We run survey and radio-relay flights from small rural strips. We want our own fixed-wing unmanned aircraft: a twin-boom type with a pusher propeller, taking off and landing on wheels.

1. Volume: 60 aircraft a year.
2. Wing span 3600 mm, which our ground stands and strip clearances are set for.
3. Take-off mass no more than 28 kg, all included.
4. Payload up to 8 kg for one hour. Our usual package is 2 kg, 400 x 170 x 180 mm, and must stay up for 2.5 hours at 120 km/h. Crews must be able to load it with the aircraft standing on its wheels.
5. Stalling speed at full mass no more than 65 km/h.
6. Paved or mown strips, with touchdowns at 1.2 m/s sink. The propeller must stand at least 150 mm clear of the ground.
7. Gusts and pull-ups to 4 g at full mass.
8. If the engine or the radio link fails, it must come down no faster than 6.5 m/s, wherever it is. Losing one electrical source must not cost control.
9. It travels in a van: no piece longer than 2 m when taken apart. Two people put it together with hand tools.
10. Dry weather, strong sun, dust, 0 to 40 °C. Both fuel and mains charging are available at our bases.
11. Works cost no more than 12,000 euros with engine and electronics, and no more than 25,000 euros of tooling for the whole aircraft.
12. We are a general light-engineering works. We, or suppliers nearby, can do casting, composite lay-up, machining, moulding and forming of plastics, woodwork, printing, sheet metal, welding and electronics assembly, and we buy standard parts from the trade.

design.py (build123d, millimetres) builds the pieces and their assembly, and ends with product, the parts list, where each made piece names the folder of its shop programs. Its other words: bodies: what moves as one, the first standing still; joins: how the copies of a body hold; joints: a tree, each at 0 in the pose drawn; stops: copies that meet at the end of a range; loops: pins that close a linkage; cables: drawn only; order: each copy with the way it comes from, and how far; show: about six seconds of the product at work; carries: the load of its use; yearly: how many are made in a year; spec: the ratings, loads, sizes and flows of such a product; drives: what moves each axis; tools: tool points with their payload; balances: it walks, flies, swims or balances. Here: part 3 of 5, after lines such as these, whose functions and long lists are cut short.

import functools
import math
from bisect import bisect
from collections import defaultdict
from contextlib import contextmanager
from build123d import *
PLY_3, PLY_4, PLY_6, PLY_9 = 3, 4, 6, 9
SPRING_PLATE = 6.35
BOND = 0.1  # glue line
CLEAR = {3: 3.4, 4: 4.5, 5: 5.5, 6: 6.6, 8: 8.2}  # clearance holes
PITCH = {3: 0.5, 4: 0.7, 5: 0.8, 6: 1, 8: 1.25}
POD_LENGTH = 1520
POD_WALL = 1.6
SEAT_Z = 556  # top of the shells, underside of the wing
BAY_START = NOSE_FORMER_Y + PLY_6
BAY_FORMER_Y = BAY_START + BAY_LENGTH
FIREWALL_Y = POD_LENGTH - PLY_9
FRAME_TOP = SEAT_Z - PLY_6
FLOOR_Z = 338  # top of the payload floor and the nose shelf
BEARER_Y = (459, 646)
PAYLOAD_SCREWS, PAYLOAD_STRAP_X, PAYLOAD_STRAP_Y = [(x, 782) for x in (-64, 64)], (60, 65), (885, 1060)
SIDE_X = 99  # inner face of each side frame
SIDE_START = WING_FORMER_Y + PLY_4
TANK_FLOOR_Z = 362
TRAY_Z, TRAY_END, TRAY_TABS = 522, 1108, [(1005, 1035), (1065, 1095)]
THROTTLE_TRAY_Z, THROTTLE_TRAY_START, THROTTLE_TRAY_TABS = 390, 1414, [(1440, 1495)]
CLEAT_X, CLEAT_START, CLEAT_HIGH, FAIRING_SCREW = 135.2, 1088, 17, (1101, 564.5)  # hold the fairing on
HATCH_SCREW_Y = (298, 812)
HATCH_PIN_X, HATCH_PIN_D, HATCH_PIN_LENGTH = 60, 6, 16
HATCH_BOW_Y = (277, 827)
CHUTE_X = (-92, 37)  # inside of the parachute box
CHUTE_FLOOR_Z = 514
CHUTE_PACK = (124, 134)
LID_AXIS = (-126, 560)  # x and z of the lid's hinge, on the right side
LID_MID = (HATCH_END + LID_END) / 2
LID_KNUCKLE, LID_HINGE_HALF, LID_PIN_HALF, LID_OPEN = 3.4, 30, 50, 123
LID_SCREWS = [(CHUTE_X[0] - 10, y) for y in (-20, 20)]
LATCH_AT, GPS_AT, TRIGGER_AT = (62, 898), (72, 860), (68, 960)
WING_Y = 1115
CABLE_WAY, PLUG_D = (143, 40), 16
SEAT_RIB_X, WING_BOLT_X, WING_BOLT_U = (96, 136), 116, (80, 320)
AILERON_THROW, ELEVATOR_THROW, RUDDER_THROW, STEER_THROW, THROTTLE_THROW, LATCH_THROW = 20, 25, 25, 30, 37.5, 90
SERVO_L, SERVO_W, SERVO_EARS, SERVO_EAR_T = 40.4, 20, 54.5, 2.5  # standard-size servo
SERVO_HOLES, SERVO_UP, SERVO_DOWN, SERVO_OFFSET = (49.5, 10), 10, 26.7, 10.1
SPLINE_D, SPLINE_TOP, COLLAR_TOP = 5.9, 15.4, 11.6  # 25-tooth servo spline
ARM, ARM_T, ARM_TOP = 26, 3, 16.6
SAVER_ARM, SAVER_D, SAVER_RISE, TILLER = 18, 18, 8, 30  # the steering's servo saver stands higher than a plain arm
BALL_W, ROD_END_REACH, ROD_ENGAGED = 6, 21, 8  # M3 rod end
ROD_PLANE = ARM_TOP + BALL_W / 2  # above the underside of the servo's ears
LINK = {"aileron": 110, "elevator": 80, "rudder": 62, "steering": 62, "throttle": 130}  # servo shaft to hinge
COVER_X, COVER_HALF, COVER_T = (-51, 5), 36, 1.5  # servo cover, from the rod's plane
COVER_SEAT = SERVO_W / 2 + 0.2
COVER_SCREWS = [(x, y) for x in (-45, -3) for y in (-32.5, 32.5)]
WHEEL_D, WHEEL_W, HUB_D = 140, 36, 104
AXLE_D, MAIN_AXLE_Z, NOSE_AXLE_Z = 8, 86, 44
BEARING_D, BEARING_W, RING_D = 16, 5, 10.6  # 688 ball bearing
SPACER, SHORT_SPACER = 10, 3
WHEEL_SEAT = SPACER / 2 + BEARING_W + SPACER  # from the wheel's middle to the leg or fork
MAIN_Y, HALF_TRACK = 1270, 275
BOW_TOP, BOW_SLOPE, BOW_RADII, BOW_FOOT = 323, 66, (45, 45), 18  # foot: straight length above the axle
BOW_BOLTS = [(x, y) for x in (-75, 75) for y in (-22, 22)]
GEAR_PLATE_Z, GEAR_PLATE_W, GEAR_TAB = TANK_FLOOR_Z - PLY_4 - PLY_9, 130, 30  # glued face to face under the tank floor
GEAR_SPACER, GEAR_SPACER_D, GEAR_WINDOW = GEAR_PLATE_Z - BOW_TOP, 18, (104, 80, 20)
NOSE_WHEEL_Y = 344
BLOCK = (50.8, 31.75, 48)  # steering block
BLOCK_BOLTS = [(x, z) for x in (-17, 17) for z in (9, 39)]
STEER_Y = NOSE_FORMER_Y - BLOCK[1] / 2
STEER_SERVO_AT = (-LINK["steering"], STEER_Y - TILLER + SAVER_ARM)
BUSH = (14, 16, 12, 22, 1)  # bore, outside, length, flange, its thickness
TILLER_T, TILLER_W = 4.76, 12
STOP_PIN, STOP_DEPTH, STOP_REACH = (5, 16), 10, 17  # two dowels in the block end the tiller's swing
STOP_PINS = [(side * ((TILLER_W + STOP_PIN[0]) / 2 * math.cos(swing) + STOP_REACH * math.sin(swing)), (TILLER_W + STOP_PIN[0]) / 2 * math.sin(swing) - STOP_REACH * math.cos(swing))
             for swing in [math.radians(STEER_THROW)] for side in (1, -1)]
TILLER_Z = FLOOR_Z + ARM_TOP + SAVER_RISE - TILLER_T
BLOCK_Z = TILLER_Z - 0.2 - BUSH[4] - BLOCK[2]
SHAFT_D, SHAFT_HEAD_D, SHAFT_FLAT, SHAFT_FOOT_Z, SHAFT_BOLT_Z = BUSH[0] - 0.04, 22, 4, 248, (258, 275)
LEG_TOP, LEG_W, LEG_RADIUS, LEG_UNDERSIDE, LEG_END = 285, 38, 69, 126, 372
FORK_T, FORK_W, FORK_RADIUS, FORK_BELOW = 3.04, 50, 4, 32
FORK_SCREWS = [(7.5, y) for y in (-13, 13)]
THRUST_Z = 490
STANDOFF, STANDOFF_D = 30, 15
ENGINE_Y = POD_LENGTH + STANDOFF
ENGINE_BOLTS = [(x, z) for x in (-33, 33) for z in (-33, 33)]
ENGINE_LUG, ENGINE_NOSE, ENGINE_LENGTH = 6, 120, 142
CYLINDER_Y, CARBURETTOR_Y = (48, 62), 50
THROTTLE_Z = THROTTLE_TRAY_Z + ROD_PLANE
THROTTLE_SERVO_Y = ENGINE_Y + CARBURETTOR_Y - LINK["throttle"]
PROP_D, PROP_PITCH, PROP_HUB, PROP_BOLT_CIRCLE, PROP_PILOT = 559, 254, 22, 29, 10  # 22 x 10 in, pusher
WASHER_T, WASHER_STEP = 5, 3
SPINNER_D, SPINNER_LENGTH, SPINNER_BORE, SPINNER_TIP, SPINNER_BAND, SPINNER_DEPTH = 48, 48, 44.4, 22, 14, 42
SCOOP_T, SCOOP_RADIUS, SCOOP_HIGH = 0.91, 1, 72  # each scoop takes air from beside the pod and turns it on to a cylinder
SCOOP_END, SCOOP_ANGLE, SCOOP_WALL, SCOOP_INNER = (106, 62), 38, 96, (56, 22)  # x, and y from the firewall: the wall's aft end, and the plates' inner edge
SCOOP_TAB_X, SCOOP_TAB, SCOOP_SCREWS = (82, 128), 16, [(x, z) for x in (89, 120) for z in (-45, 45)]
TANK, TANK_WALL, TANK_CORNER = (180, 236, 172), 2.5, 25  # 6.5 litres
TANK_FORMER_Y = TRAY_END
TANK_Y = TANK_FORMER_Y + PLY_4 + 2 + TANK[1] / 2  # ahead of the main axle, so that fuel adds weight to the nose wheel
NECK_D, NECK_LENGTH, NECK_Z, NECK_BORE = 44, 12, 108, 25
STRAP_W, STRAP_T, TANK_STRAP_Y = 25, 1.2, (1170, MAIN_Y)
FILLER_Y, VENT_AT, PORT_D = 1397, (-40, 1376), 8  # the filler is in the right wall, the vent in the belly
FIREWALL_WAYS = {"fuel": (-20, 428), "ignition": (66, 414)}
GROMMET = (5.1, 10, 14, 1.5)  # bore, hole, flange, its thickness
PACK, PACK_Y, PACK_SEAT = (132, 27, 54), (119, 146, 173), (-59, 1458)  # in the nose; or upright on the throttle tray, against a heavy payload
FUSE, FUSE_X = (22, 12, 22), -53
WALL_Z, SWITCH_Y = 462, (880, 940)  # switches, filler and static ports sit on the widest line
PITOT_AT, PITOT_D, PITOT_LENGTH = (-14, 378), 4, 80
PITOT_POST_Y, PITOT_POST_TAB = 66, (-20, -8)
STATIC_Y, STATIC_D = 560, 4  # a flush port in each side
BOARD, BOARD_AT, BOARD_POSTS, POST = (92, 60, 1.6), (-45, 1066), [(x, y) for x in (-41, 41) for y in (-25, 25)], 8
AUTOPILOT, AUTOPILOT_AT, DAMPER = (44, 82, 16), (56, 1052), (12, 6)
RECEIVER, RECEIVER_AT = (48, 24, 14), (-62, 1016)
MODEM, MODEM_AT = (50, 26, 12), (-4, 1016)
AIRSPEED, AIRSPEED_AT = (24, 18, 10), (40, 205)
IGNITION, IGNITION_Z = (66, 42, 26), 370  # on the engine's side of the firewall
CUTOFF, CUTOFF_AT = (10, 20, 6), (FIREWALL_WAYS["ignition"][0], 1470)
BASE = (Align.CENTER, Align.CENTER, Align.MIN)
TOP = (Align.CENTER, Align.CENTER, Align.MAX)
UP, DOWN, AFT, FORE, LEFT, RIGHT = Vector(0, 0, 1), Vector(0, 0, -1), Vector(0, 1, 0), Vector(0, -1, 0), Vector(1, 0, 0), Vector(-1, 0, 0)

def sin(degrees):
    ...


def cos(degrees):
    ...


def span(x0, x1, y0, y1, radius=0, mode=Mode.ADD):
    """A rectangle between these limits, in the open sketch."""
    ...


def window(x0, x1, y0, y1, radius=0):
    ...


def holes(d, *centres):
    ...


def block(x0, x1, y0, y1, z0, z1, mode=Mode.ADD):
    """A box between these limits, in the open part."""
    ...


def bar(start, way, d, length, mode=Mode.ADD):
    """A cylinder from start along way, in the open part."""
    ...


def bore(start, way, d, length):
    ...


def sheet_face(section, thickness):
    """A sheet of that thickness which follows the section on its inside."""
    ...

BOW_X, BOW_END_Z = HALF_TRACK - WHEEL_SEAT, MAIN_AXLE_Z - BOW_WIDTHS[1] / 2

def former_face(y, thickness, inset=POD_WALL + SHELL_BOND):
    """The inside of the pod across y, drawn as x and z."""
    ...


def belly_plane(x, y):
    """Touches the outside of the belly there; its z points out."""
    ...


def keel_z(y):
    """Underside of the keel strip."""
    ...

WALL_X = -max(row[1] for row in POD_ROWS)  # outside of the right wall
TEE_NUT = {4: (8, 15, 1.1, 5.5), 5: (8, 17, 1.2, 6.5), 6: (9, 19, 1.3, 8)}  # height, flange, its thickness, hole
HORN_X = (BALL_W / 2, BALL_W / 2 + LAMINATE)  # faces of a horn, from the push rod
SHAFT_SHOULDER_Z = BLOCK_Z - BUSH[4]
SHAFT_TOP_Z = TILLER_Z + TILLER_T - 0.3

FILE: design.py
def make_steering_shaft():
    """Its head has a flat for the leg, its top a flat for the tiller."""
    with BuildPart() as shaft:
        bar((0, 0, SHAFT_FOOT_Z), UP, SHAFT_HEAD_D, SHAFT_SHOULDER_Z - SHAFT_FOOT_Z)
        bar((0, 0, SHAFT_SHOULDER_Z), UP, SHAFT_D, SHAFT_TOP_Z - SHAFT_SHOULDER_Z)
        chamfer(shaft.edges().group_by(Axis.Z)[-1], 0.5)
        block(-20, 20, -20, -SHAFT_FLAT, SHAFT_FOOT_Z, LEG_TOP, Mode.SUBTRACT)
        block(-20, 20, -20, -SHAFT_FLAT, TILLER_Z, SHAFT_TOP_Z, Mode.SUBTRACT)
        for z in SHAFT_BOLT_Z:
            bore((0, -SHAFT_FLAT, z), AFT, 5, SHAFT_HEAD_D)
        bore((0, 0, SHAFT_TOP_Z), DOWN, 4, 11)
        bore((0, 0, SHAFT_TOP_Z), DOWN, 4 - PITCH[4], 14)
    return shaft.part


def make_tiller():
    with BuildPart() as tiller:
        with BuildSketch():
            Circle(12)
            span(-TILLER_W / 2, TILLER_W / 2, -TILLER, 0)
            with Locations((0, -TILLER)):
                Circle(TILLER_W / 2)
            with BuildSketch(mode=Mode.SUBTRACT):
                Circle(SHAFT_D / 2 + 0.07)
                window(-10, 10, -10, -SHAFT_FLAT - 0.05)
            holes(3, (0, -TILLER))
        extrude(amount=TILLER_T)
    return tiller.part


def make_steering_block():
    with BuildPart() as body:
        Box(*BLOCK, align=BASE)
        Hole(BUSH[1] / 2)
        chamfer(body.edges().filter_by(GeomType.CIRCLE), 0.4)
        for x, z in BLOCK_BOLTS:
            bore((x, BLOCK[1] / 2, z), FORE, 5, 16)
            bore((x, BLOCK[1] / 2, z), FORE, 5 - PITCH[5], 20)
        for x, y in STOP_PINS:
            bore((x, y, BLOCK[2]), DOWN, STOP_PIN[0], STOP_DEPTH + 2)
    return body.part


def sleeve(outside, inside, length):
    with BuildPart() as tube:
        Cylinder(outside / 2, length, align=BASE)
        Hole(inside / 2)
    return tube.part


SPACER_D = RING_D - 0.2


def make_gear_spacer():
    return sleeve(GEAR_SPACER_D, CLEAR[5], GEAR_SPACER)


def make_axle_spacer():
    return sleeve(SPACER_D, CLEAR[8], SPACER)


def make_short_axle_spacer():
    return sleeve(SPACER_D, CLEAR[8], SHORT_SPACER)


def make_tyre():
    """Bought with its hub; about z."""
    with BuildPart() as tyre:
        with BuildSketch(Plane.XZ):
            with Locations((HUB_D / 2, 0)):
                Ellipse((WHEEL_D - HUB_D) / 2, WHEEL_W / 2 - 2.5)
            window(0, HUB_D / 2, -WHEEL_W, WHEEL_W)
        revolve(axis=Axis.Z)
    return tyre.part


def make_wheel_hub():
    seat = (BEARING_D - 0.06) / 2  # the nylon grips the bearings
    with BuildPart() as hub:
        with BuildSketch(Plane.XZ):
            with BuildLine():
                Polyline((seat, WHEEL_W / 2), (seat, SPACER / 2), (7, SPACER / 2), (7, 0), (HUB_D / 2, 0), (HUB_D / 2, WHEEL_W / 2 - 2.5))
                RadiusArc((HUB_D / 2, WHEEL_W / 2 - 2.5), (seat, WHEEL_W / 2), -520)
            make_face()
            mirror(about=Plane.XZ)
        revolve(axis=Axis.Z)
    return hub.part


# ======== Engine, propeller and fuel system
def make_engine_standoff():
    return sleeve(STANDOFF_D, CLEAR[5], STANDOFF)


SCOOP_BEND = SCOOP_RADIUS + SCOOP_T
SCOOP_ALONG, SCOOP_INWARD = Vector(-cos(SCOOP_ANGLE), sin(SCOOP_ANGLE)), Vector(-sin(SCOOP_ANGLE), -cos(SCOOP_ANGLE))
SCOOP_LIP = Vector(SCOOP_END) - SCOOP_ALONG * SCOOP_WALL
SCOOP_PLATE = [SCOOP_LIP, SCOOP_LIP + SCOOP_ALONG * SCOOP_WALL, Vector(SCOOP_END) + SCOOP_INWARD * 3, Vector(SCOOP_INNER[0], SCOOP_END[1] - 3), Vector(SCOOP_INNER),
               *[Vector(x, SCOOP_BEND) for x in SCOOP_TAB_X], SCOOP_LIP + SCOOP_INWARD * 3]


def make_cooling_scoop():
    """A slanted wall between two plates, about the crank's height, on the firewall at y = 0."""
    half = SCOOP_HIGH / 2
    tab = ((SCOOP_BEND, half - SCOOP_T), 180, ((0, SCOOP_BEND, 90), (SCOOP_TAB - SCOOP_RADIUS, 0, 0)))
    with BuildPart() as scoop:
        with BuildSketch(Plane(SCOOP_LIP, SCOOP_INWARD, SCOOP_ALONG)):
            span(0, SCOOP_WALL, -half, half, SCOOP_BEND)
            window(SCOOP_T, 2 * SCOOP_WALL, SCOOP_T - half, half - SCOOP_T, SCOOP_RADIUS)
        extrude(amount=2 * SCOOP_WALL)
        with BuildSketch():
            Polygon(*SCOOP_PLATE, align=None)
        extrude(amount=half, both=True, mode=Mode.INTERSECT)
        with BuildSketch(Plane.YZ.offset(SCOOP_TAB_X[0])):
            add(sheet_face(tab, SCOOP_T))
            mirror(about=Plane.XZ)
        extrude(amount=SCOOP_TAB_X[1] - SCOOP_TAB_X[0], dir=LEFT)
        for x, z in SCOOP_SCREWS:
            bore((x, 0, z), AFT, CLEAR[3], SCOOP_T)
    return scoop.part


def make_propeller_washer():
    with BuildPart() as washer:
        Cylinder(SPINNER_D / 2, WASHER_T - WASHER_STEP, align=BASE)
        Cylinder(SPINNER_BORE / 2 - 0.05, WASHER_T, align=BASE)  # centres the spinner
        Hole((PROP_PILOT + 0.1) / 2)
        with PolarLocations(PROP_BOLT_CIRCLE / 2, 4, 45):
            Hole(CLEAR[5] / 2)
    return washer.part


SPINNER_ARC = 60
SPINNER_FLOOR_D = 16


def make_spinner():
    with BuildPart() as spinner:
        with BuildSketch(Plane.XZ):
            with BuildLine():
                Polyline((SPINNER_TIP / 2, SPINNER_LENGTH), (CLEAR[5] / 2, SPINNER_LENGTH), (CLEAR[5] / 2, SPINNER_DEPTH), (SPINNER_FLOOR_D / 2, SPINNER_DEPTH),
                         (SPINNER_BORE / 2, SPINNER_BAND + 4), (SPINNER_BORE / 2, 0), (SPINNER_D / 2, 0), (SPINNER_D / 2, SPINNER_BAND))
                RadiusArc((SPINNER_D / 2, SPINNER_BAND), (SPINNER_TIP / 2, SPINNER_LENGTH), -SPINNER_ARC)
            make_face()
        revolve(axis=Axis.Z)
    return spinner.part


PILOT_LENGTH = PROP_HUB + WASHER_T + 22
LEVER_Z = THROTTLE_Z + BALL_W / 2 - THRUST_Z  # underside of the throttle lever, from the crank


def make_engine():
    """Bought flat twin: the mounting face on y = 0, the crank along +y."""
    with BuildPart() as engine:
        with BuildSketch(Plane.XZ):
            RectangleRounded(80, 80, 7)
            holes(CLEAR[5], *ENGINE_BOLTS)
        extrude(amount=-ENGINE_LUG)
        bar((0, ENGINE_LUG, 0), AFT, 66, 84)
        with Locations(Plane(origin=(0, 90, 0), z_dir=AFT)):
            Cone(30, 21, ENGINE_NOSE - 90, align=BASE)
        for way, y in zip((LEFT, RIGHT), CYLINDER_Y):
            root = Vector(0, y, 0)
            bar(root, way, 44, 104)
            for k in range(9):
                bar(root + way * (48 + 6.5 * k), way, 66, 2)  # cooling fins
            bar(root + way * 104, way, 16, 22)  # spark plug
            bar(root + way * 120 + UP * 7, DOWN, 15, 32)  # its cap
            block(way.X * 56, way.X * 84, y - 14, y + 14, -36, 0)  # exhaust port
        block(-13, 13, CARBURETTOR_Y - 17, CARBURETTOR_Y + 24, LEVER_Z + ARM_T + 1, -28)  # reed block and carburettor
        bar((0, CARBURETTOR_Y + 24, -58), AFT, 24, 12)
        bore((0, CARBURETTOR_Y + 26, -58), AFT, 16, 12)  # intake
        bar((-13, CARBURETTOR_Y - 8, -62), RIGHT, 7, 11)
        bar((-20, CARBURETTOR_Y - 8, -62), FORE, 4, 14)  # fuel nipple
        block(-5, 5, 104, 118, 18, 31)  # Hall sensor
        bore((0, ENGINE_NOSE, 0), FORE, 17.1, 70)
        bore((0, CARBURETTOR_Y, LEVER_Z), UP, 5.1, 30)
    return engine.part


def make_crankshaft():
    with BuildPart() as crank:
        bar((0, ENGINE_NOSE - 69.8, 0), AFT, 17, 72)
        bar((0, ENGINE_NOSE + 0.3, 0), AFT, 42, ENGINE_LENGTH - ENGINE_NOSE - 0.3)
        bar((0, ENGINE_LENGTH, 0), AFT, PROP_PILOT, PILOT_LENGTH)
        bore((0, ENGINE_LENGTH + PILOT_LENGTH, 0), FORE, 5, 16)
        for x, z in propeller_bolts():
            bore((x, ENGINE_LENGTH, z), FORE, 5, 16)
    return crank.part


def propeller_bolts():
    return [(PROP_BOLT_CIRCLE / 2 * cos(a), PROP_BOLT_CIRCLE / 2 * sin(a)) for a in range(45, 360, 90)]


def make_throttle_lever():
    """With the butterfly's shaft, along z."""
    with BuildPart() as lever:
        with BuildSketch():
            with Locations((ARM / 2, 0)):
                SlotCenterToCenter(ARM, 9)
            holes(3, (ARM, 0))
        extrude(amount=ARM_T)
        Cylinder(2.5, 29.8, align=BASE)
    return lever.part


def make_silencer():
    """Hangs under an exhaust port, whose face is z = 0."""
    with BuildPart() as silencer:
        bar((0, -30, -26), AFT, 42, 84)
        fillet(silencer.edges().filter_by(GeomType.CIRCLE), 4)
        block(-14, 14, -14, 14, -12, 0)
        bar((0, 36, -26), DOWN, 20, 62)
        bore((0, 36, -40), DOWN, 18, 50)
    return silencer.part


def make_propeller():
    """Bought; about z, the blades along x."""
    with BuildPart() as one:
        for k in range(13):
            radius = 16 + (PROP_D / 2 - 16) * k / 12
            chord, thickness = 38 + 22 * sin(15 * k) - 26 * k / 12, 17 * 0.82**k
            twist = math.degrees(math.atan(PROP_PITCH / (2 * math.pi * radius))) * math.tanh(radius / 75) ** 2  # eases off toward the hub
            with BuildSketch(Plane.YZ.offset(radius)):
                with Locations((0, PROP_HUB / 2)):
                    Ellipse(chord / 2, thickness / 2, rotation=-twist)
        loft()
    with BuildPart() as propeller:
        Cylinder(SPINNER_D / 2 + 3, PROP_HUB, align=BASE)
        with PolarLocations(0, 2):
            add(one.part)
        Hole((PROP_PILOT + 0.05) / 2)
        with Locations(*propeller_bolts()):
            Hole(5.2 / 2)
    return propeller.part


STOPPER_TUBES = {"feed": (6, -4), "fill": (-6, -4), "vent": (0, 6)}  # x and z


def make_tank_stopper():
    """Bought: a bung with three brass tubes, drawn as its own screw swells it; its flange on y = 0."""
    with BuildPart() as stopper:
        bar((0, 0, 0), FORE, NECK_BORE + 2, 10)
        bar((0, 0, 0), AFT, 31, 4)
        for x, z in STOPPER_TUBES.values():
            bar((x, -18, z), AFT, 4, 36)
            bore((x, -18, z), AFT, 3, 36)
    return stopper.part


def make_fuel_pickup():
    with BuildPart() as pickup:
        bar((0, 0, 0), FORE, 14, 18)
        fillet(pickup.edges().filter_by(GeomType.CIRCLE), 3)
        bar((0, 0, 0), AFT, 4, 8)
    return pickup.part


def make_fuel_port():
    """Bought bulkhead fitting, threaded for its nut; its flange on z = 0."""
    with BuildPart() as port:
        Cylinder(7, 2, align=BASE)
        Cylinder(PORT_D / 2, 6, align=TOP)
        Cylinder(2, 16, align=TOP)
        Hole(1.4)
    return port.part


def make_filler_valve():
    """Bought; a sprung poppet shuts it until the filling probe goes in."""
    with BuildPart() as valve:
        add(make_fuel_port())
        bar((0, 0, -1), DOWN, 3, 4)
    return valve.part


def make_static_port():
    """Bought; its thin flange on z = 0."""
    with BuildPart() as port:
        Cylinder(4, 0.4, align=BASE)
        Cylinder(STATIC_D / 2, 10, align=TOP)
        Hole(0.5)
    return port.part


def make_grommet():
    """Bought; the flange's seat on z = 0, the sleeve down."""
    with BuildPart() as grommet:
        Cylinder(GROMMET[2] / 2, GROMMET[3], align=BASE)
        fillet(grommet.edges().group_by(Axis.Z)[-1], 1)
        Cylinder((GROMMET[1] - BOND) / 2, PLY_9, align=TOP)
        Hole(GROMMET[0] / 2)
    return grommet.part


def make_strap(width, height, below, corner):
    """Hook-and-loop strap round something that stands on z = 0, and under its floor; it runs in the plane xz."""
    with BuildPart() as strap:
        with BuildSketch(Plane.XZ):
            for more, mode in ((STRAP_T, Mode.ADD), (0, Mode.SUBTRACT)):
                with BuildSketch(mode=mode) as loop:
                    span(-width / 2 - more, width / 2 + more, -below - more, height + more)
                    fillet(loop.vertices().group_by(Axis.Y)[-1], corner + more)
        extrude(amount=STRAP_W / 2, both=True)
    return strap.part


# ======== Servos, rod ends and electrics: bought, but for the power board
def make_servo_case():
    """The underside of the ears on z = 0, the shaft along z, the lead toward +x."""
    middle = SERVO_OFFSET - SERVO_L / 2
    with BuildPart() as case:
        with BuildSketch(Plane.XY.offset(-SERVO_DOWN)):
            with Locations((middle, 0)):
                RectangleRounded(SERVO_L, SERVO_W, 1)
        extrude(amount=SERVO_DOWN + SERVO_UP)
        with BuildSketch():
            with Locations((middle, 0)):
                RectangleRounded(SERVO_EARS, SERVO_W, 1.6)
                with GridLocations(*SERVO_HOLES, 2, 2):
                    Circle(3.2 / 2, mode=Mode.SUBTRACT)  # bore of the eyelets in their grommets
        extrude(amount=SERVO_EAR_T)
        bar((0, 0, SERVO_UP), UP, 13, COLLAR_TOP - SERVO_UP)
        bar((-8, 0, SERVO_UP), UP, 10, COLLAR_TOP - SERVO_UP)
        bore((0, 0, COLLAR_TOP), DOWN, SPLINE_D + 0.1, 8)
    return case.part


def make_servo_output():
    with BuildPart() as output:
        bar((0, 0, SPLINE_TOP), DOWN, SPLINE_D, SPLINE_TOP - COLLAR_TOP + 7.9)
        bore((0, 0, SPLINE_TOP), DOWN, 3, 6)
    return output.part


def make_servo_arm():
    """Aluminium arm on the 25-tooth spline, along +x, tapped M3 at its end."""
    with BuildPart() as arm:
        with BuildSketch(Plane.XY.offset(ARM_TOP)):
            with Locations((ARM / 2, 0)):
                SlotCenterToCenter(ARM, 7)
            holes(3, (ARM, 0))
        extrude(amount=-ARM_T)
        bar((0, 0, ARM_TOP), DOWN, 10, ARM_TOP - COLLAR_TOP - 0.5)
        bore((0, 0, SPLINE_TOP), DOWN, SPLINE_D, 6)
        bore((0, 0, ARM_TOP), DOWN, 3.2, 6)
    return arm.part


def make_servo_saver():
    """Its C-springs let the arm give way beyond 1.6 N m and bring it back to the middle; hub and arm are drawn as one."""
    with BuildPart() as saver:
        with BuildSketch(Plane.XY.offset(ARM_TOP + SAVER_RISE)):
            with Locations((SAVER_ARM / 2, 0)):
                SlotCenterToCenter(SAVER_ARM, 8)
            holes(3, (SAVER_ARM, 0))
        extrude(amount=-ARM_T)
        bar((0, 0, COLLAR_TOP + 0.5), UP, SAVER_D, ARM_TOP + SAVER_RISE - COLLAR_TOP - 0.5)
        bore((0, 0, SPLINE_TOP), DOWN, SPLINE_D, 6)
        bore((0, 0, ARM_TOP), DOWN, 3.2, 6)
        bore((0, 0, ARM_TOP), UP, 6.5, SAVER_RISE)
    return saver.part


def make_rod_end():
    """The ball's centre at the origin, its bore along y, the shank down."""
    with BuildPart() as body:
        bar((0, -2.25, 0), AFT, 12, 4.5)
        bar((0, 0, -ROD_END_REACH), UP, 6.5, ROD_END_REACH - 9)
        block(-2.2, 2.2, -2.25, 2.25, -9, -5)
        with BuildSketch(Plane.XY.offset(-ROD_END_REACH)):
            RegularPolygon(3.5, 6, major_radius=False)
        extrude(amount=3)
        bore((0, 0, -ROD_END_REACH), UP, 3, 10)
        Sphere(4, mode=Mode.SUBTRACT)
    return body.part


def make_rod_end_ball():
    with BuildPart() as ball:
        Sphere(3.97)
        Box(8, BALL_W, 8, mode=Mode.INTERSECT)
        bore((0, -BALL_W / 2, 0), AFT, 3, BALL_W)
    return ball.part


def make_power_board():
    with BuildPart() as board:
        with BuildSketch():
            RectangleRounded(*BOARD[:2], 3)
            holes(3.2, *BOARD_POSTS)
        extrude(amount=BOARD[2])
    return board.part


def make_module(size, corner=2):
    """A cased unit that stands on z = 0."""
    with BuildPart() as module:
        Box(*size, align=BASE)
        fillet(module.edges().filter_by(Axis.Z), corner)
        chamfer(module.edges().group_by(Axis.Z)[-1], min(corner / 2, 1))
    return module.part


def make_autopilot():
    with BuildPart() as autopilot:
        add(make_module(AUTOPILOT, 5))
        with Locations((0, 0, AUTOPILOT[2])):
            with GridLocations(22, 14, 2, 5):
                Box(12, 5, 6, mode=Mode.SUBTRACT)  # sockets
    return autopilot.part


def make_disc(d, thickness):
    with BuildPart() as disc:
        Cylinder(d / 2, thickness, align=BASE)
        chamfer(disc.edges().group_by(Axis.Z)[-1], 1)
    return disc.part


def make_parachute():
    """Packed to the shape of the lid, which holds its pilot spring down."""
    with BuildPart() as pack:
        with BuildSketch(Plane.XZ.offset(-LID_MID)):
            add(former_face(LID_MID - CHUTE_PACK[1] / 2, CHUTE_PACK[1], POD_WALL))
        extrude(amount=CHUTE_PACK[1] / 2, both=True)
        with BuildSketch(Plane.XY.offset(CHUTE_FLOOR_Z)):
            with Locations((sum(CHUTE_X) / 2, LID_MID)):
                RectangleRounded(*CHUTE_PACK, 14)
        extrude(amount=150, mode=Mode.INTERSECT)
    return pack.part


PLUG_BODY, PLUG_LENGTH, PLUG_THREAD, SOCKET_LENGTH = 12, 14, (10, 0.75, 6), 8  # diameter, pitch and length of its coupling


def make_plug():
    """Hangs on a slack lead, and is screwed into its socket by hand before the joint is closed; it mates on z = 0. Pins, key and coupling ring are left out."""
    with BuildPart() as plug:
        Cylinder(PLUG_BODY / 2, PLUG_LENGTH, align=BASE)
        chamfer(plug.edges().group_by(Axis.Z)[-1], 1)
        Cylinder(PLUG_THREAD[0] / 2, PLUG_THREAD[2], align=TOP)
    return plug.part


def make_plug_socket():
    with BuildPart() as socket:
        Cylinder((PLUG_D - BOND) / 2, SOCKET_LENGTH, align=TOP)
        Cylinder(PLUG_THREAD[0] / 2, PLUG_THREAD[2] + 0.8, align=TOP, mode=Mode.SUBTRACT)
    return socket.part


SWITCH_PIVOT, SWITCH_TILT, SWITCH_DEPTH, SWITCH_NUT = 7.8, 13, 20, 2.5
SWITCH_POLES, SWITCH_TERMINALS = (-5.25, 5.25), (-9.5, 0)


def make_switch():
    """Toggle switch: the case behind z = 0, the M12 x 1 bush through the wall; the lever swings along x."""
    with BuildPart() as switch:
        Box(29, 19, SWITCH_DEPTH, align=TOP)
        Cylinder(6, 12, align=BASE)
        bore((0, 0, 3), UP, 8.8, 12)
        with Locations(*[(x, y, -SWITCH_DEPTH) for x in SWITCH_TERMINALS for y in SWITCH_POLES]):
            Box(0.8, 6.3, 8, align=TOP)
    return switch.part


def make_switch_lever():
    with BuildPart() as lever:
        with Locations(Location((0, 0, SWITCH_PIVOT), (0, -SWITCH_TILT, 0))):
            Sphere(4.35)
            Cone(2, 2.9, 19, align=BASE)
            with Locations((0, 0, 19)):
                Sphere(3)
    return lever.part


# ======== Standard parts
def make_socket_screw(d, length):
    """ISO 4762."""
    head, key = {3: (5.5, 2.5), 4: (7, 3), 5: (8.5, 4), 6: (10, 5)}[d]
    with BuildPart() as screw:
        Cylinder(d / 2, length, align=TOP)
        Cylinder(head / 2, d, align=BASE)
        with BuildSketch(Plane.XY.offset(d)):
            RegularPolygon(key / 2, 6, major_radius=False)
        extrude(amount=-0.55 * d, mode=Mode.SUBTRACT)
    return screw.part


def round_head_screw(d, length, head, high, key):
    with BuildPart() as screw:
        with BuildSketch(Plane.XZ):
            with BuildLine():
                Polyline((0.55 * key, high), (0, high), (0, -length), (d / 2, -length), (d / 2, 0), (head / 2, 0), (head / 2, 0.15 * high))
                RadiusArc((head / 2, 0.15 * high), (0.55 * key, high), -0.6 * head)
            make_face()
        revolve(axis=Axis.Z)
        with BuildSketch(Plane.XY.offset(high)):
            RegularPolygon(key / 2, 6, major_radius=False)
        extrude(amount=-0.6 * high, mode=Mode.SUBTRACT)
    return screw.part


def make_button_screw(d, length):
    """ISO 7380."""
    return round_head_screw(d, length, *{3: (5.7, 1.65, 2), 4: (7.6, 2.2, 2.5), 5: (9.5, 2.75, 3), 8: (14, 4.4, 5)}[d])


def make_tapping_screw(d, length):
    return round_head_screw(d, length, *{2.2: (4.2, 1.8, 1.6), 2.9: (5.5, 2.4, 2.2)}[d])


def make_nut(d, flats, high, collar=0.0):
    with BuildPart() as nut:
        with BuildSketch():
            RegularPolygon(flats / 2, 6, major_radius=False)
        extrude(amount=high)
        if collar:
            Cylinder(0.47 * flats, high + collar, align=BASE)  # holds the nylon ring
        Hole(d / 2)
    return nut.part


def make_tee_nut(d):
    """Round-base blind nut, bonded in: the flange's underside on z = 0, the barrel down."""
    high, flange, sheet, hole = TEE_NUT[d]
    with BuildPart() as nut:
        Cylinder(flange / 2, sheet, align=BASE)
        bar((0, 0, sheet), DOWN, hole - BOND, high)
        Hole(d / 2)
    return nut.part


def make_board_post():
    with BuildPart() as post:
        Cylinder(3.25, POST, align=BASE)
        chamfer(post.edges().filter_by(GeomType.CIRCLE), 0.44)
        with BuildSketch():
            RegularPolygon(5.5 / 2, 6, major_radius=False, rotation=30)
        extrude(amount=POST, mode=Mode.INTERSECT)
        Hole(3 / 2)
    return post.part


def make_flanged_bush():
    """The flange's seat on z = 0, the sleeve down."""
    with BuildPart() as bush:
        Cylinder(BUSH[3] / 2, BUSH[4], align=BASE)
        Cylinder(BUSH[1] / 2, BUSH[2] - BUSH[4], align=TOP)
        Hole(BUSH[0] / 2)
    return bush.part


def make_dowel(d, length):
    """ISO 2338."""
    with BuildPart() as pin:
        Cylinder(d / 2, length, align=BASE)
        chamfer(pin.edges().filter_by(GeomType.CIRCLE), d / 10)
    return pin.part

def make_joiner(outside, inside, length):
    with BuildPart() as joiner:
        add(sleeve(outside, inside, length))
        chamfer(joiner.edges().filter_by(GeomType.CIRCLE).group_by(SortBy.RADIUS)[-1], 0.8)  # lead-in
    return joiner.part


def make_rod(d, length):
    with BuildPart() as rod:
        Cylinder(d / 2, length, align=TOP)
    return rod.part


# ======== Assembly: where each copy lies, what it moves with, what it is joined to, and its step of the order
# Plywood joints are epoxied and filleted; screws in metal threads without a lock nut are set with threadlocker
places, bodies, joins, joints, loops, drives, order = defaultdict(list), defaultdict(list, airframe=[]), [], [], [], [], []
benches = [order]
NOSE_UP = Rot(-math.degrees(math.atan2(MAIN_AXLE_Z - NOSE_AXLE_Z, MAIN_Y - NOSE_WHEEL_Y)), 0, 0)
STANCE = Pos(0, MAIN_Y, WHEEL_D / 2) * NOSE_UP * Pos(0, -MAIN_Y, -MAIN_AXLE_Z)  # sets the three wheels on the floor


def numbers(vector):
    return [round(v, 6) for v in Vector(vector)]


def spot(point):
    return numbers((STANCE * Pos(Vector(point))).position)


def course(way):
    return numbers((NOSE_UP * Pos(Vector(way))).position)


def copy_of(name, place, body="airframe", glue=(), **others):
    places[name].append(STANCE * (place.location if isinstance(place, Plane) else place))
    copy = f"{name}-{len(places[name])}"
    bodies[body].append(copy)
    for kind, partners in {"glue": glue, **others}.items():
        joins.extend([copy, partner, kind] for partner in ([partners] if isinstance(partners, str) else partners))
    return copy


def step(copies, *moves, **words):
    """The moves lead from the copies' place outward."""
    if len(moves) == 1:
        words |= {"from": course(moves[0].normalized()), "travel": round(moves[0].length, 1)}
    elif moves:
        words["path"] = [course(move) for move in moves]
    benches[-1].append({"put": list(copies), **words})


def fit(name, place, *moves, **held):
    copy = copy_of(name, place, **held)
    step([copy], *moves)
    return copy


def drive_in(name, seats, way, travel, body="airframe"):
    """Screws, nuts or washers that stand on these points and come from that way."""
    copies = [copy_of(name, Plane(origin=seat, z_dir=way), body) for seat in seats]
    step(copies, Vector(way) * travel)
    return copies


@contextmanager
def aside(name, *moves):
    benches.append([])
    yield
    steps = benches.pop()
    benches[-1].append({"group": name, "steps": steps})
    step(["@" + name], *moves)


def hinge(name, at, axis, limits=None, on="airframe", **words):
    joints.append({"name": name, "type": "hinge", "on": on, "moves": name, "at": spot(at), "axis": course(axis), **({"range": list(limits)} if limits else {}), **words})


def across(y):
    """For a former whose back face lies at y."""
    return Pos(0, y, 0) * Plane.XZ.location


def along(x, y=0, z=0):
    """For a rib or side piece that begins at x."""
    return Pos(x, y, z) * Plane.YZ.location


def sided(side, name):
    return ("Left " if side > 0 else "Right ") + name


def strap(name, place, *round_these):
    # closed by hook and loop, not knotted
    step([copy_of(name, place, tie=round_these)], in_place="wound")


# ---- Servos and their linkages
SERVO_DRIVE = {"rated": 0.65, "peak": 2, "speed": 375}  # it bears a third of its stall torque for long; 0.16 s for 60 degrees at 7.4 V; arm and horn equally long
SAVER_TORQUE = 1.6


def servo(name, ears, arm_way, *moves, arm="Servo arm"):
    """A servo with its arm; the plane ears has the shaft as z and the lead toward x."""
    with aside(name + " servo", *moves):
        unit = [copy_of("Servo", ears), copy_of("Servo output", ears, name + " servo")]
        step(unit)
        fit(arm, Plane(ears.origin, arm_way, ears.z_dir), ears.z_dir * 8, body=name + " servo")  # the spline's teeth are drawn plain
        drive_in("Arm screw", [ears.origin + ears.z_dir * ARM_TOP], ears.z_dir, 10, name + " servo")
    pattern = [(SERVO_OFFSET - SERVO_L / 2 + x * SERVO_HOLES[0] / 2, y * SERVO_HOLES[1] / 2, SERVO_EAR_T) for x in (-1, 1) for y in (-1, 1)]
    drive_in("Servo screw", [ears.from_local_coords(p) for p in pattern], ears.z_dir, 14)
    hinge(name + " servo", ears.origin, ears.z_dir)
    drives.append({"joint": name, "by": unit, **SERVO_DRIVE})


def push_rod(name, kind, ears, arm_way, horn, *moves, reach=ARM, rise=0):
    """From the servo's arm to the horn's ball, screwed to the arm."""
    axis, ball = ears.z_dir, ears.origin + ears.z_dir * (ROD_PLANE + rise) + arm_way * reach
    way = (horn - ball).normalized()
    ends = [Plane(at, axis.cross(out), out) for at, out in ((ball, -way), (horn, way))]
    with aside(name + " rod", *moves):
        fit(kind.capitalize() + " rod", Plane(origin=horn - way * (ROD_END_REACH - ROD_ENGAGED), z_dir=way), body=name + " rod")
        for end, carrier in zip(ends, (name + " servo", name)):
            drive_in("Jam nut", [end.origin - end.z_dir * (ROD_END_REACH + 2.4)], end.z_dir, 14, name + " rod")
            step([copy_of("Rod end", end, name + " rod"), copy_of("Rod end ball", end, carrier)], end.z_dir * 12)
    drive_in("Ball screw", [ball + axis * BALL_W / 2], axis, 14, name + " servo")
    hinge(name + " rod", ball, axis, on=name + " servo")  # both ends are ball joints that work in one plane
    loops.append({"between": [name + " rod", name], "at": spot(horn), "axis": course(axis)})


def surface_drive(name, kind, pivot, axis, inward, aft, skin, throw):
    """The servo on its cover, ahead of a surface's hinge; skin is how far outward from the hinge line the skin lies."""
    shaft = pivot - aft * LINK[kind] - inward * (skin - COVER_SEAT - COVER_T)
    cover, ears = Plane(shaft + aft * (SERVO_L / 2 - SERVO_OFFSET), axis, inward), Plane(shaft - axis * ROD_PLANE, -aft, axis)
    horn = pivot - inward * ARM
    with aside(name + " cover", inward * -40):
        fit("Servo cover", cover)
        servo(name, ears, -inward, inward * 50)
    drive_in("Cover screw", [cover.from_local_coords((x, y, -COVER_SEAT - COVER_T)) for x, y in COVER_SCREWS], -inward, 10)
    push_rod(name, kind, ears, -inward, horn, inward * -30)
    drive_in("Horn screw", [horn + axis * HORN_X[1]], axis, 20, name)
    drive_in("Horn nut", [horn - axis * HORN_X[1]], -axis, 8, name)
    hinge(name, pivot, axis, (-throw, throw))
    return ears


def lead_exit(ears):
    return ears.from_local_coords((SERVO_OFFSET, 0, 4.7 - SERVO_DOWN))


# ---- Frame of the pod
def blind_nut(pad_name, nut_name, x, y, deck, underside=FRAME_TOP):
    pad = fit(pad_name, Pos(x, y, underside - PLY_3), DOWN * 10, glue=deck)
    fit(nut_name, Plane(origin=(x, y, underside - PLY_3), x_dir=LEFT, z_dir=DOWN), DOWN * 12, glue=pad)


nose_former = fit("Nose former", across(BAY_START))
with aside("steering block", FORE * 40):
    steering_block = fit("Steering block", Pos(0, STEER_Y, BLOCK_Z))
    for z, way in ((BLOCK_Z, DOWN), (BLOCK_Z + BLOCK[2], UP)):
        fit("Steering bush", Plane(origin=(0, STEER_Y, z), z_dir=way), way * 20, press=steering_block)
    stop_pins = [fit("Stop pin", Pos(x, STEER_Y + y, BLOCK_Z + BLOCK[2] - STOP_DEPTH), UP * 15, press=steering_block) for x, y in STOP_PINS]
drive_in("Block washer", [(x, BAY_START, BLOCK_Z + z) for x, z in BLOCK_BOLTS], AFT, 10)
drive_in("Block screw", [(x, BAY_START + 1, BLOCK_Z + z) for x, z in BLOCK_BOLTS], AFT, 30)
nose_shelf = fit("Nose shelf", Pos(0, 0, FLOOR_Z - PLY_6), FORE * 60, glue=nose_former)
pitot_post = fit("Pitot post", across(PITOT_POST_Y + PLY_6), UP * 10, glue=nose_shelf)
payload_floor = fit("Payload floor", Pos(0, 0, FLOOR_Z - PLY_4), AFT * 30, glue=nose_former)
for x, y in PAYLOAD_SCREWS:
    blind_nut("Hatch nut pad", "Tee nut M4", x, y, payload_floor, FLOOR_Z - PLY_4)
bearers = [fit(name, across(y + PLY_4), DOWN * 30, glue=payload_floor) for name, y in zip(("Front bearer", "Rear bearer"), BEARER_Y)]
bay_former = fit("Bay former", across(BAY_FORMER_Y + PLY_4), AFT * 290, glue=payload_floor)
chute_sides = [fit("Parachute box side", along(x), AFT * 20, glue=bay_former) for x in (CHUTE_X[0] - PLY_3, CHUTE_X[1])]
chute_floor = fit("Parachute box floor", Pos(0, 0, CHUTE_FLOOR_Z - PLY_3), AFT * 170, glue=[bay_former, *chute_sides])
wing_former = fit("Wing former", across(SIDE_START), AFT * 140, glue=[*chute_sides, chute_floor, payload_floor])
BOARD_Z = TRAY_Z + POST
with aside("rear frame", AFT * 170):
    left_frame = fit("Side frame", along(SIDE_X), glue=wing_former)
    gear_plate = fit("Gear plate", Pos(0, MAIN_Y, GEAR_PLATE_Z), RIGHT * 20, glue=left_frame)
    tank_floor = fit("Tank floor", Pos(0, 0, TANK_FLOOR_Z - PLY_4), RIGHT * 20, glue=[left_frame, gear_plate])
    for x, y in BOW_BOLTS:
        fit("Tee nut M5", Pos(x, MAIN_Y + y, GEAR_PLATE_Z + PLY_9), UP * 16, glue=gear_plate)
    tank_former = fit("Tank former", across(TANK_FORMER_Y + PLY_4), RIGHT * 20, glue=[left_frame, tank_floor, payload_floor])
    with aside("equipment tray", RIGHT * 20):
        tray = fit("Equipment tray", Pos(0, 0, TRAY_Z - PLY_4), glue=[left_frame, wing_former])
        drive_in("Board post", [(BOARD_AT[0] + x, BOARD_AT[1] + y, TRAY_Z) for x, y in BOARD_POSTS], UP, 10)
        drive_in("Post screw", [(BOARD_AT[0] + x, BOARD_AT[1] + y, TRAY_Z - PLY_4) for x, y in BOARD_POSTS], DOWN, 12)
    throttle_tray = fit("Throttle tray", Pos(0, 0, THROTTLE_TRAY_Z - PLY_6), RIGHT * 20, glue=left_frame)
    right_frame = fit("Side frame", along(-SIDE_X - PLY_4), RIGHT * 20, glue=[wing_former, gear_plate, tank_floor, tank_former, tray, throttle_tray])
with aside("firewall", AFT * 30):
    firewall = fit("Firewall", across(POD_LENGTH), glue=[left_frame, right_frame, throttle_tray])
    for x, z in ENGINE_BOLTS:
        fit("Tee nut M5", Plane(origin=(x, FIREWALL_Y, THRUST_Z + z), z_dir=FORE), FORE * 12, glue=firewall)
    for x, z in FIREWALL_WAYS.values():
        fit("Grommet", Plane(origin=(x, POD_LENGTH, z), z_dir=AFT), AFT * 12, glue=firewall)
keel_y, keel_way = (BAY_START + FIREWALL_Y) / 2, Vector(0, 1, keel_z(1) - keel_z(0)).normalized()
keel = fit("Keel strip", Plane((0, keel_y, keel_z(keel_y)), keel_way, LEFT.cross(keel_way)), DOWN * 20, glue=[*bearers, bay_former, wing_former, tank_former])
with aside("hatch rim", UP * 40):
    rim = fit("Hatch rim", Pos(0, 0, FRAME_TOP), glue=[nose_former, bay_former, *chute_sides])
    for y in HATCH_SCREW_Y:
        blind_nut("Hatch nut pad", "Tee nut M4", 0, y, rim)
with aside("wing seat", UP * 30):
    wing_seat = fit("Wing seat", Pos(0, 0, FRAME_TOP), glue=[wing_former, left_frame, right_frame, firewall])
    WING_BOLTS = [(side * WING_BOLT_X, WING_Y + u) for side in (1, -1) for u in WING_BOLT_U]
    for x, y in WING_BOLTS:
        blind_nut("Wing nut pad", "Tee nut M6", x, y, wing_seat)
    for side in (1, -1):
        cleat = fit("Fairing cleat", along(side * (CLEAT_X - PLY_9 / 2) - PLY_9 / 2), UP * 10, glue=wing_seat)
        fit("Tee nut M4", Plane((side * (CLEAT_X - PLY_9), *FAIRING_SCREW), AFT, RIGHT * side), RIGHT * side * 12, glue=cleat)
        fit("Fairing washer", Plane((side * CLEAT_X, *FAIRING_SCREW), AFT, LEFT * side), LEFT * side * 5, glue=cleat)  # backs the wall at the screw

# ---- Tank and packs go in while the frame is open, for their straps pass under the floors; an old strap later draws a new one through
NECK = Vector(0, TANK_Y + TANK[1] / 2 + NECK_LENGTH, TANK_FLOOR_Z + NECK_Z)
PICKUP = Vector(0, TANK_Y + 10, TANK_FLOOR_Z + TANK_WALL + 7)
with aside("tank", UP * 210):
    tank = fit("Fuel tank", Pos(0, TANK_Y, TANK_FLOOR_Z))
    fit("Fuel pickup", Pos(PICKUP), UP * (NECK.Z - PICKUP.Z), AFT * 160)
    fit("Tank stopper", Pos(NECK), AFT * 25, press=tank)  # its own screw swells it in the neck
for name, y, floor in zip(("Tank strap", "Rear tank strap"), TANK_STRAP_Y, (tank_floor, gear_plate)):
    strap(name, Pos(0, y, TANK_FLOOR_Z), tank, floor)
packs = [fit("Battery", Pos(0, y, FLOOR_Z), UP * 100, AFT * (215 - y), UP * 140) for y in PACK_Y]
for pack, y in zip(packs, PACK_Y):
    fit("Ignition fuse" if pack == packs[-1] else "Servo fuse", Pos(FUSE_X, y, FLOOR_Z + PACK[2]), UP * 40, AFT * (215 - y), UP * 140, glue=pack)  # under its shrink sleeve
strap("Battery strap", Plane((0, PACK_Y[1], FLOOR_Z), AFT, UP), *packs, nose_shelf)
ignition_seat = Plane((0, POD_LENGTH, IGNITION_Z), LEFT, AFT)
ignition = fit("Ignition box", ignition_seat, AFT * 30)
strap("Ignition strap", ignition_seat, ignition, firewall)

# ---- Shells; behind the wing former their inside is painted too, against petrol
frame = [nose_former, nose_shelf, *bearers, bay_former, wing_former, tank_former, firewall, rim, wing_seat, keel]
left_shell = fit("Left shell", Location(), LEFT * 160, glue=frame)
right_shell = fit("Right shell", Location(), RIGHT * 160, glue=[*frame, left_shell])


# ---- Landing gear
def wheel(name, axle, carrier, spacers, *moves):
    """On two ball bearings; spacers: each end's piece and its side."""
    at = lambda offset, way=LEFT: Plane(origin=axle + way * offset, z_dir=way)
    with aside(name, *moves):
        hub = copy_of("Wheel hub", at(0), name)
        step([hub, copy_of("Tyre", at(0), name)])
        for way in (LEFT, RIGHT):
            step([copy_of("Bearing outer ring", at(SPACER / 2, way), name, press=hub), copy_of("Bearing inner ring", at(SPACER / 2, way), carrier)], way * 25)
            if way == LEFT:
                fit("Axle spacer", at(-SPACER / 2), RIGHT * 35, body=carrier)
        for piece, way in spacers:
            fit(piece, at(SPACER / 2 + BEARING_W, way), way * 20, body=carrier)
    hinge(name, axle, LEFT, on=carrier)


fit("Steering shaft", Pos(0, STEER_Y, 0), DOWN * 90, body="steering")
tiller = fit("Tiller", Pos(0, STEER_Y, TILLER_Z), UP * 60, FORE * 30, UP * 220, body="steering")
drive_in("Tiller washer", [(0, STEER_Y, TILLER_Z + TILLER_T)], UP, 230, "steering")
drive_in("Tiller screw", [(0, STEER_Y, TILLER_Z + TILLER_T + 1.2)], UP, 230, "steering")
with aside("nose leg", FORE * 6, DOWN * 60):
    fit("Nose leg", Location(), body="steering")
    for side in (1, -1):
        fit("Fork cheek", Plane((0, NOSE_WHEEL_Y, 0), LEFT * side, UP), DOWN * 20, body="steering")
        drive_in("Fork screw", [(side * x, NOSE_WHEEL_Y + y, LEG_UNDERSIDE - FORK_T) for x, y in FORK_SCREWS], DOWN, 14, "steering")
drive_in("Leg screw", [(0, STEER_Y - SHAFT_FLAT - SPRING_PLATE, z) for z in SHAFT_BOLT_Z], FORE, 26, "steering")
steering_ears, tiller_ball = Plane((*STEER_SERVO_AT, FLOOR_Z), LEFT, UP), Vector(0, STEER_Y - TILLER, FLOOR_Z + ROD_PLANE + SAVER_RISE)
servo("steering", steering_ears, FORE, UP * 60, FORE * 12 + LEFT * 30, UP * 220, arm="Servo saver")
ratio = TILLER / SAVER_ARM  # beyond 29 N at the tyre the saver gives way, and the wheel trails round to its stop
drives[-1] |= {"rated": round(SERVO_DRIVE["rated"] * ratio, 1), "peak": round(SAVER_TORQUE * ratio, 1), "speed": round(SERVO_DRIVE["speed"] / ratio)}
push_rod("steering", "steering", steering_ears, FORE, tiller_ball, UP * 230, reach=SAVER_ARM, rise=SAVER_RISE)
drive_in("Ball screw", [tiller_ball + UP * BALL_W / 2], UP, 230, "steering")
hinge("steering", (0, STEER_Y, BLOCK_Z), UP, (-STEER_THROW, STEER_THROW))
drive_in("Gear spacer", [(x, MAIN_Y + y, GEAR_PLATE_Z) for x, y in BOW_BOLTS], DOWN, 35)
fit("Main bow", Pos(0, MAIN_Y, 0), DOWN * 40)
drive_in("Washer M5", [(x, MAIN_Y + y, BOW_TOP - SPRING_PLATE) for x, y in BOW_BOLTS], DOWN, 10)
drive_in("Bow screw", [(x, MAIN_Y + y, BOW_TOP - SPRING_PLATE - 1) for x, y in BOW_BOLTS], DOWN, 55)
wheel("nose wheel", Vector(0, NOSE_WHEEL_Y, NOSE_AXLE_Z), "steering", [("Axle spacer", LEFT), ("Axle spacer", RIGHT)], AFT * 130)
drive_in("Nose axle", [(WHEEL_SEAT + FORK_T, NOSE_WHEEL_Y, NOSE_AXLE_Z)], LEFT, 70, "steering")
drive_in("Axle nut", [(-WHEEL_SEAT - FORK_T, NOSE_WHEEL_Y, NOSE_AXLE_Z)], RIGHT, 20, "steering")
for side, name in ((1, "left wheel"), (-1, "right wheel")):
    wheel(name, Vector(side * HALF_TRACK, MAIN_Y, MAIN_AXLE_Z), "airframe", [("Axle spacer", RIGHT * side), ("Short axle spacer", LEFT * side)], LEFT * side * 40)
    drive_in("Main axle", [(side * (HALF_TRACK + SPACER / 2 + BEARING_W + SHORT_SPACER), MAIN_Y, MAIN_AXLE_Z)], LEFT * side, 60)
    drive_in("Axle nut", [(side * (BOW_X - SPRING_PLATE), MAIN_Y, MAIN_AXLE_Z)], RIGHT * side, 15)

# ---- Engine and throttle
ENGINE = Pos(0, ENGINE_Y, THRUST_Z)
HUB = Plane((0, ENGINE_Y + ENGINE_LENGTH, THRUST_Z), LEFT, AFT)
throttle_ears, throttle_ball = Plane((0, THROTTLE_SERVO_Y, THROTTLE_TRAY_Z), AFT, UP), Vector(ARM, ENGINE_Y + CARBURETTOR_Y, THROTTLE_Z)
servo("throttle", throttle_ears, LEFT, UP * 210)
push_rod("throttle", "throttle", throttle_ears, LEFT, throttle_ball, AFT * 70)
for side in (1, -1):
    fit("Cooling scoop", Plane((0, POD_LENGTH, THRUST_Z), LEFT * side, UP * side), AFT * 30)
    drive_in("Servo screw", [(side * x, POD_LENGTH + SCOOP_T, THRUST_Z + z) for x, z in SCOOP_SCREWS], AFT, 14)
drive_in("Engine standoff", [(x, POD_LENGTH, THRUST_Z + z) for x, z in ENGINE_BOLTS], AFT, 20)
engine = [copy_of("Engine", ENGINE), copy_of("Crankshaft", ENGINE, "propeller"), copy_of("Throttle lever", ENGINE * Pos(0, CARBURETTOR_Y, LEVER_Z), "throttle")]
engine += [copy_of("Silencer", ENGINE * Pos(side * 70, y, -36)) for side, y in zip((1, -1), CYLINDER_Y)]
step(engine, AFT * 60)
drive_in("Engine screw", [(x, ENGINE_Y + ENGINE_LUG, THRUST_Z + z) for x, z in ENGINE_BOLTS], AFT, 150)
drive_in("Ball screw", [throttle_ball + DOWN * BALL_W / 2], DOWN, 14, "throttle")
hinge("throttle", throttle_ball - LEFT * ARM, UP, (-THROTTLE_THROW, THROTTLE_THROW))
fit("Propeller", HUB, AFT * 60, body="propeller")
fit("Propeller washer", HUB.offset(PROP_HUB), AFT * 35, body="propeller")
drive_in("Propeller screw", [HUB.from_local_coords((x, y, PROP_HUB + WASHER_T)) for x, y in propeller_bolts()], AFT, 50, "propeller")
fit("Spinner", HUB.offset(PROP_HUB + WASHER_T - WASHER_STEP), AFT * 35, body="propeller")
drive_in("Spinner screw", [HUB.origin + AFT * (PROP_HUB + WASHER_T - WASHER_STEP + SPINNER_LENGTH)], AFT, 45, "propeller")
hinge("propeller", HUB.origin, AFT)
drives.append({"joint": "propeller", "by": engine[:2], "rated": 5.9, "peak": 5.9, "speed": 51000})  # 5.2 kW at 8500 rpm

# ---- Switches, ports and electrics; the small units are stuck down with foam tape, not glue
INSIDE_X = WALL_X + POD_WALL + SWITCH_NUT  # of each switch's case: the curved wall is clamped between two nuts
for name, y in zip(("flight switch", "ignition switch"), SWITCH_Y):
    panel = Plane((INSIDE_X, y, WALL_Z), UP, RIGHT)
    with aside(name, LEFT * 10, UP * 2.5, LEFT * 80, FORE * (y - 740), UP * 130):
        unit = [copy_of("Switch", panel), copy_of("Switch lever", panel, name)]
        step(unit)
        fit("Switch nut", panel, RIGHT * 13.5, DOWN * 2.5, RIGHT * 25)
    fit("Switch nut", panel.offset(INSIDE_X - WALL_X), RIGHT * 9, DOWN * 2.5, RIGHT * 25)
    hinge(name, panel.origin + RIGHT * SWITCH_PIVOT, panel.y_dir, (0, 2 * SWITCH_TILT), holds_by=unit)
FILLER, VENT = Plane(origin=(WALL_X, FILLER_Y, WALL_Z), z_dir=RIGHT), belly_plane(*VENT_AT)
for name, seat, way_in in (("Filler valve", FILLER, 70), ("Fuel port", VENT, 17)):
    fit(name, seat, seat.z_dir * 22)
    fit("Port nut", Plane(origin=seat.offset(-POD_WALL).origin, z_dir=-seat.z_dir), seat.z_dir * -way_in, UP * 230)
for side, shell in ((1, left_shell), (-1, right_shell)):
    fit("Static port", Plane(origin=(-side * WALL_X, STATIC_Y, WALL_Z), z_dir=LEFT * side), LEFT * side * 15, glue=shell)
fit("Ignition cut-off", Pos(*CUTOFF_AT, THROTTLE_TRAY_Z), UP * 180, glue=throttle_tray)
fit("Pitot tube", Plane(origin=(PITOT_AT[0], -2, PITOT_AT[1]), z_dir=AFT), FORE * (PITOT_LENGTH + 5), glue=pitot_post)
fit("Airspeed sensor", Pos(*AIRSPEED_AT, FLOOR_Z), UP * 240, glue=nose_shelf)
fit("Power board", Pos(*BOARD_AT, BOARD_Z), UP * 90)
drive_in("Board screw", [(BOARD_AT[0] + x, BOARD_AT[1] + y, BOARD_Z + BOARD[2]) for x, y in BOARD_POSTS], UP, 90)
dampers = [fit("Damper", Pos(AUTOPILOT_AT[0] + x, AUTOPILOT_AT[1] + y, TRAY_Z), UP * 90, glue=tray) for x in (-14, 14) for y in (-32, 32)]
fit("Autopilot", Pos(*AUTOPILOT_AT, TRAY_Z + DAMPER[1]), UP * 90, glue=dampers)
fit("Receiver", Pos(*RECEIVER_AT, TRAY_Z), UP * 90, glue=tray)
fit("Modem", Pos(*MODEM_AT, TRAY_Z), UP * 90, glue=tray)
fit("Satellite receiver", Pos(*GPS_AT, SEAT_Z), UP * 20, glue=rim)
fit("Parachute trigger", Pos(*TRIGGER_AT, SEAT_Z), UP * 20, glue=rim)
payload_tray = fit("Payload tray", Pos(0, 0, FLOOR_Z), FORE * 345, UP * 240)
drive_in("Tray screw", [(x, y, FLOOR_Z + PLY_4) for x, y in PAYLOAD_SCREWS], UP, 240)

# ---- Parachute and hatch
latch_ears = Plane((*LATCH_AT, SEAT_Z), FORE, UP)
fit("Parachute", Location(), UP * 60, rests=chute_floor)
lid_hinge = fit("Lid hinge", Pos(0, LID_MID, 0), UP * 15)
drive_in("Servo screw", [(x, LID_MID + y, LID_AXIS[1]) for x, y in LID_SCREWS], UP, 14)
servo("latch", latch_ears, LEFT, UP * 40)
joints[-1]["range"] = [0, LATCH_THROW]
drives[-1]["joint"] = "latch servo"
lid = fit("Parachute lid", Location(), LEFT * 14, UP * 50, body="lid")
fit("Lid hinge wire", Plane(origin=(LID_AXIS[0], LID_MID - LID_PIN_HALF, LID_AXIS[1]), z_dir=AFT), FORE * 110, glue=lid_hinge)
hinge("lid", (LID_AXIS[0], LID_MID, LID_AXIS[1]), FORE, (0, LID_OPEN), after={"latch servo": LATCH_THROW}, holds_by="load")  # the pilot spring and the airstream throw it open
with aside("hatch", UP * 20):
    hatch_frame = fit("Hatch frame", Pos(0, 0, SEAT_Z))
    bows = [fit(name, across(y + PLY_3), UP * 10, glue=hatch_frame) for name, y in zip(("Front hatch bow", "Rear hatch bow"), HATCH_BOW_Y)]
    for x in (-HATCH_PIN_X, HATCH_PIN_X):
        fit("Hatch pin", Pos(x, HATCH_SCREW_Y[0], SEAT_Z + PLY_3 - HATCH_PIN_LENGTH), DOWN * 10, glue=hatch_frame)
    drive_in("Hatch screw", [(0, y, SEAT_Z + PLY_3) for y in HATCH_SCREW_Y], UP, 20)
    for y in HATCH_SCREW_Y:
        fit("Hatch well", Pos(0, y, SEAT_Z + PLY_3), UP * 10, glue=hatch_frame)
    fit("Hatch", Location(), UP * 90, glue=[hatch_frame, *bows])


# ---- Wing
def wing_point(x, u, w):
    return Vector(x, WING_Y + u, SEAT_Z + w)


def rib_at(x, thickness=PLY_3):
    """For a rib whose middle lies at x."""
    return along(x - thickness / 2, WING_Y, SEAT_Z)


def plug_in(mouth):
    """A plug on its slack lead goes into the socket before the joint is closed."""
    fit("Plug", mouth, mouth.z_dir * 12)


def tube_from(x, spar, side=1):
    return Plane(origin=wing_point(x, *spar), z_dir=LEFT * side)
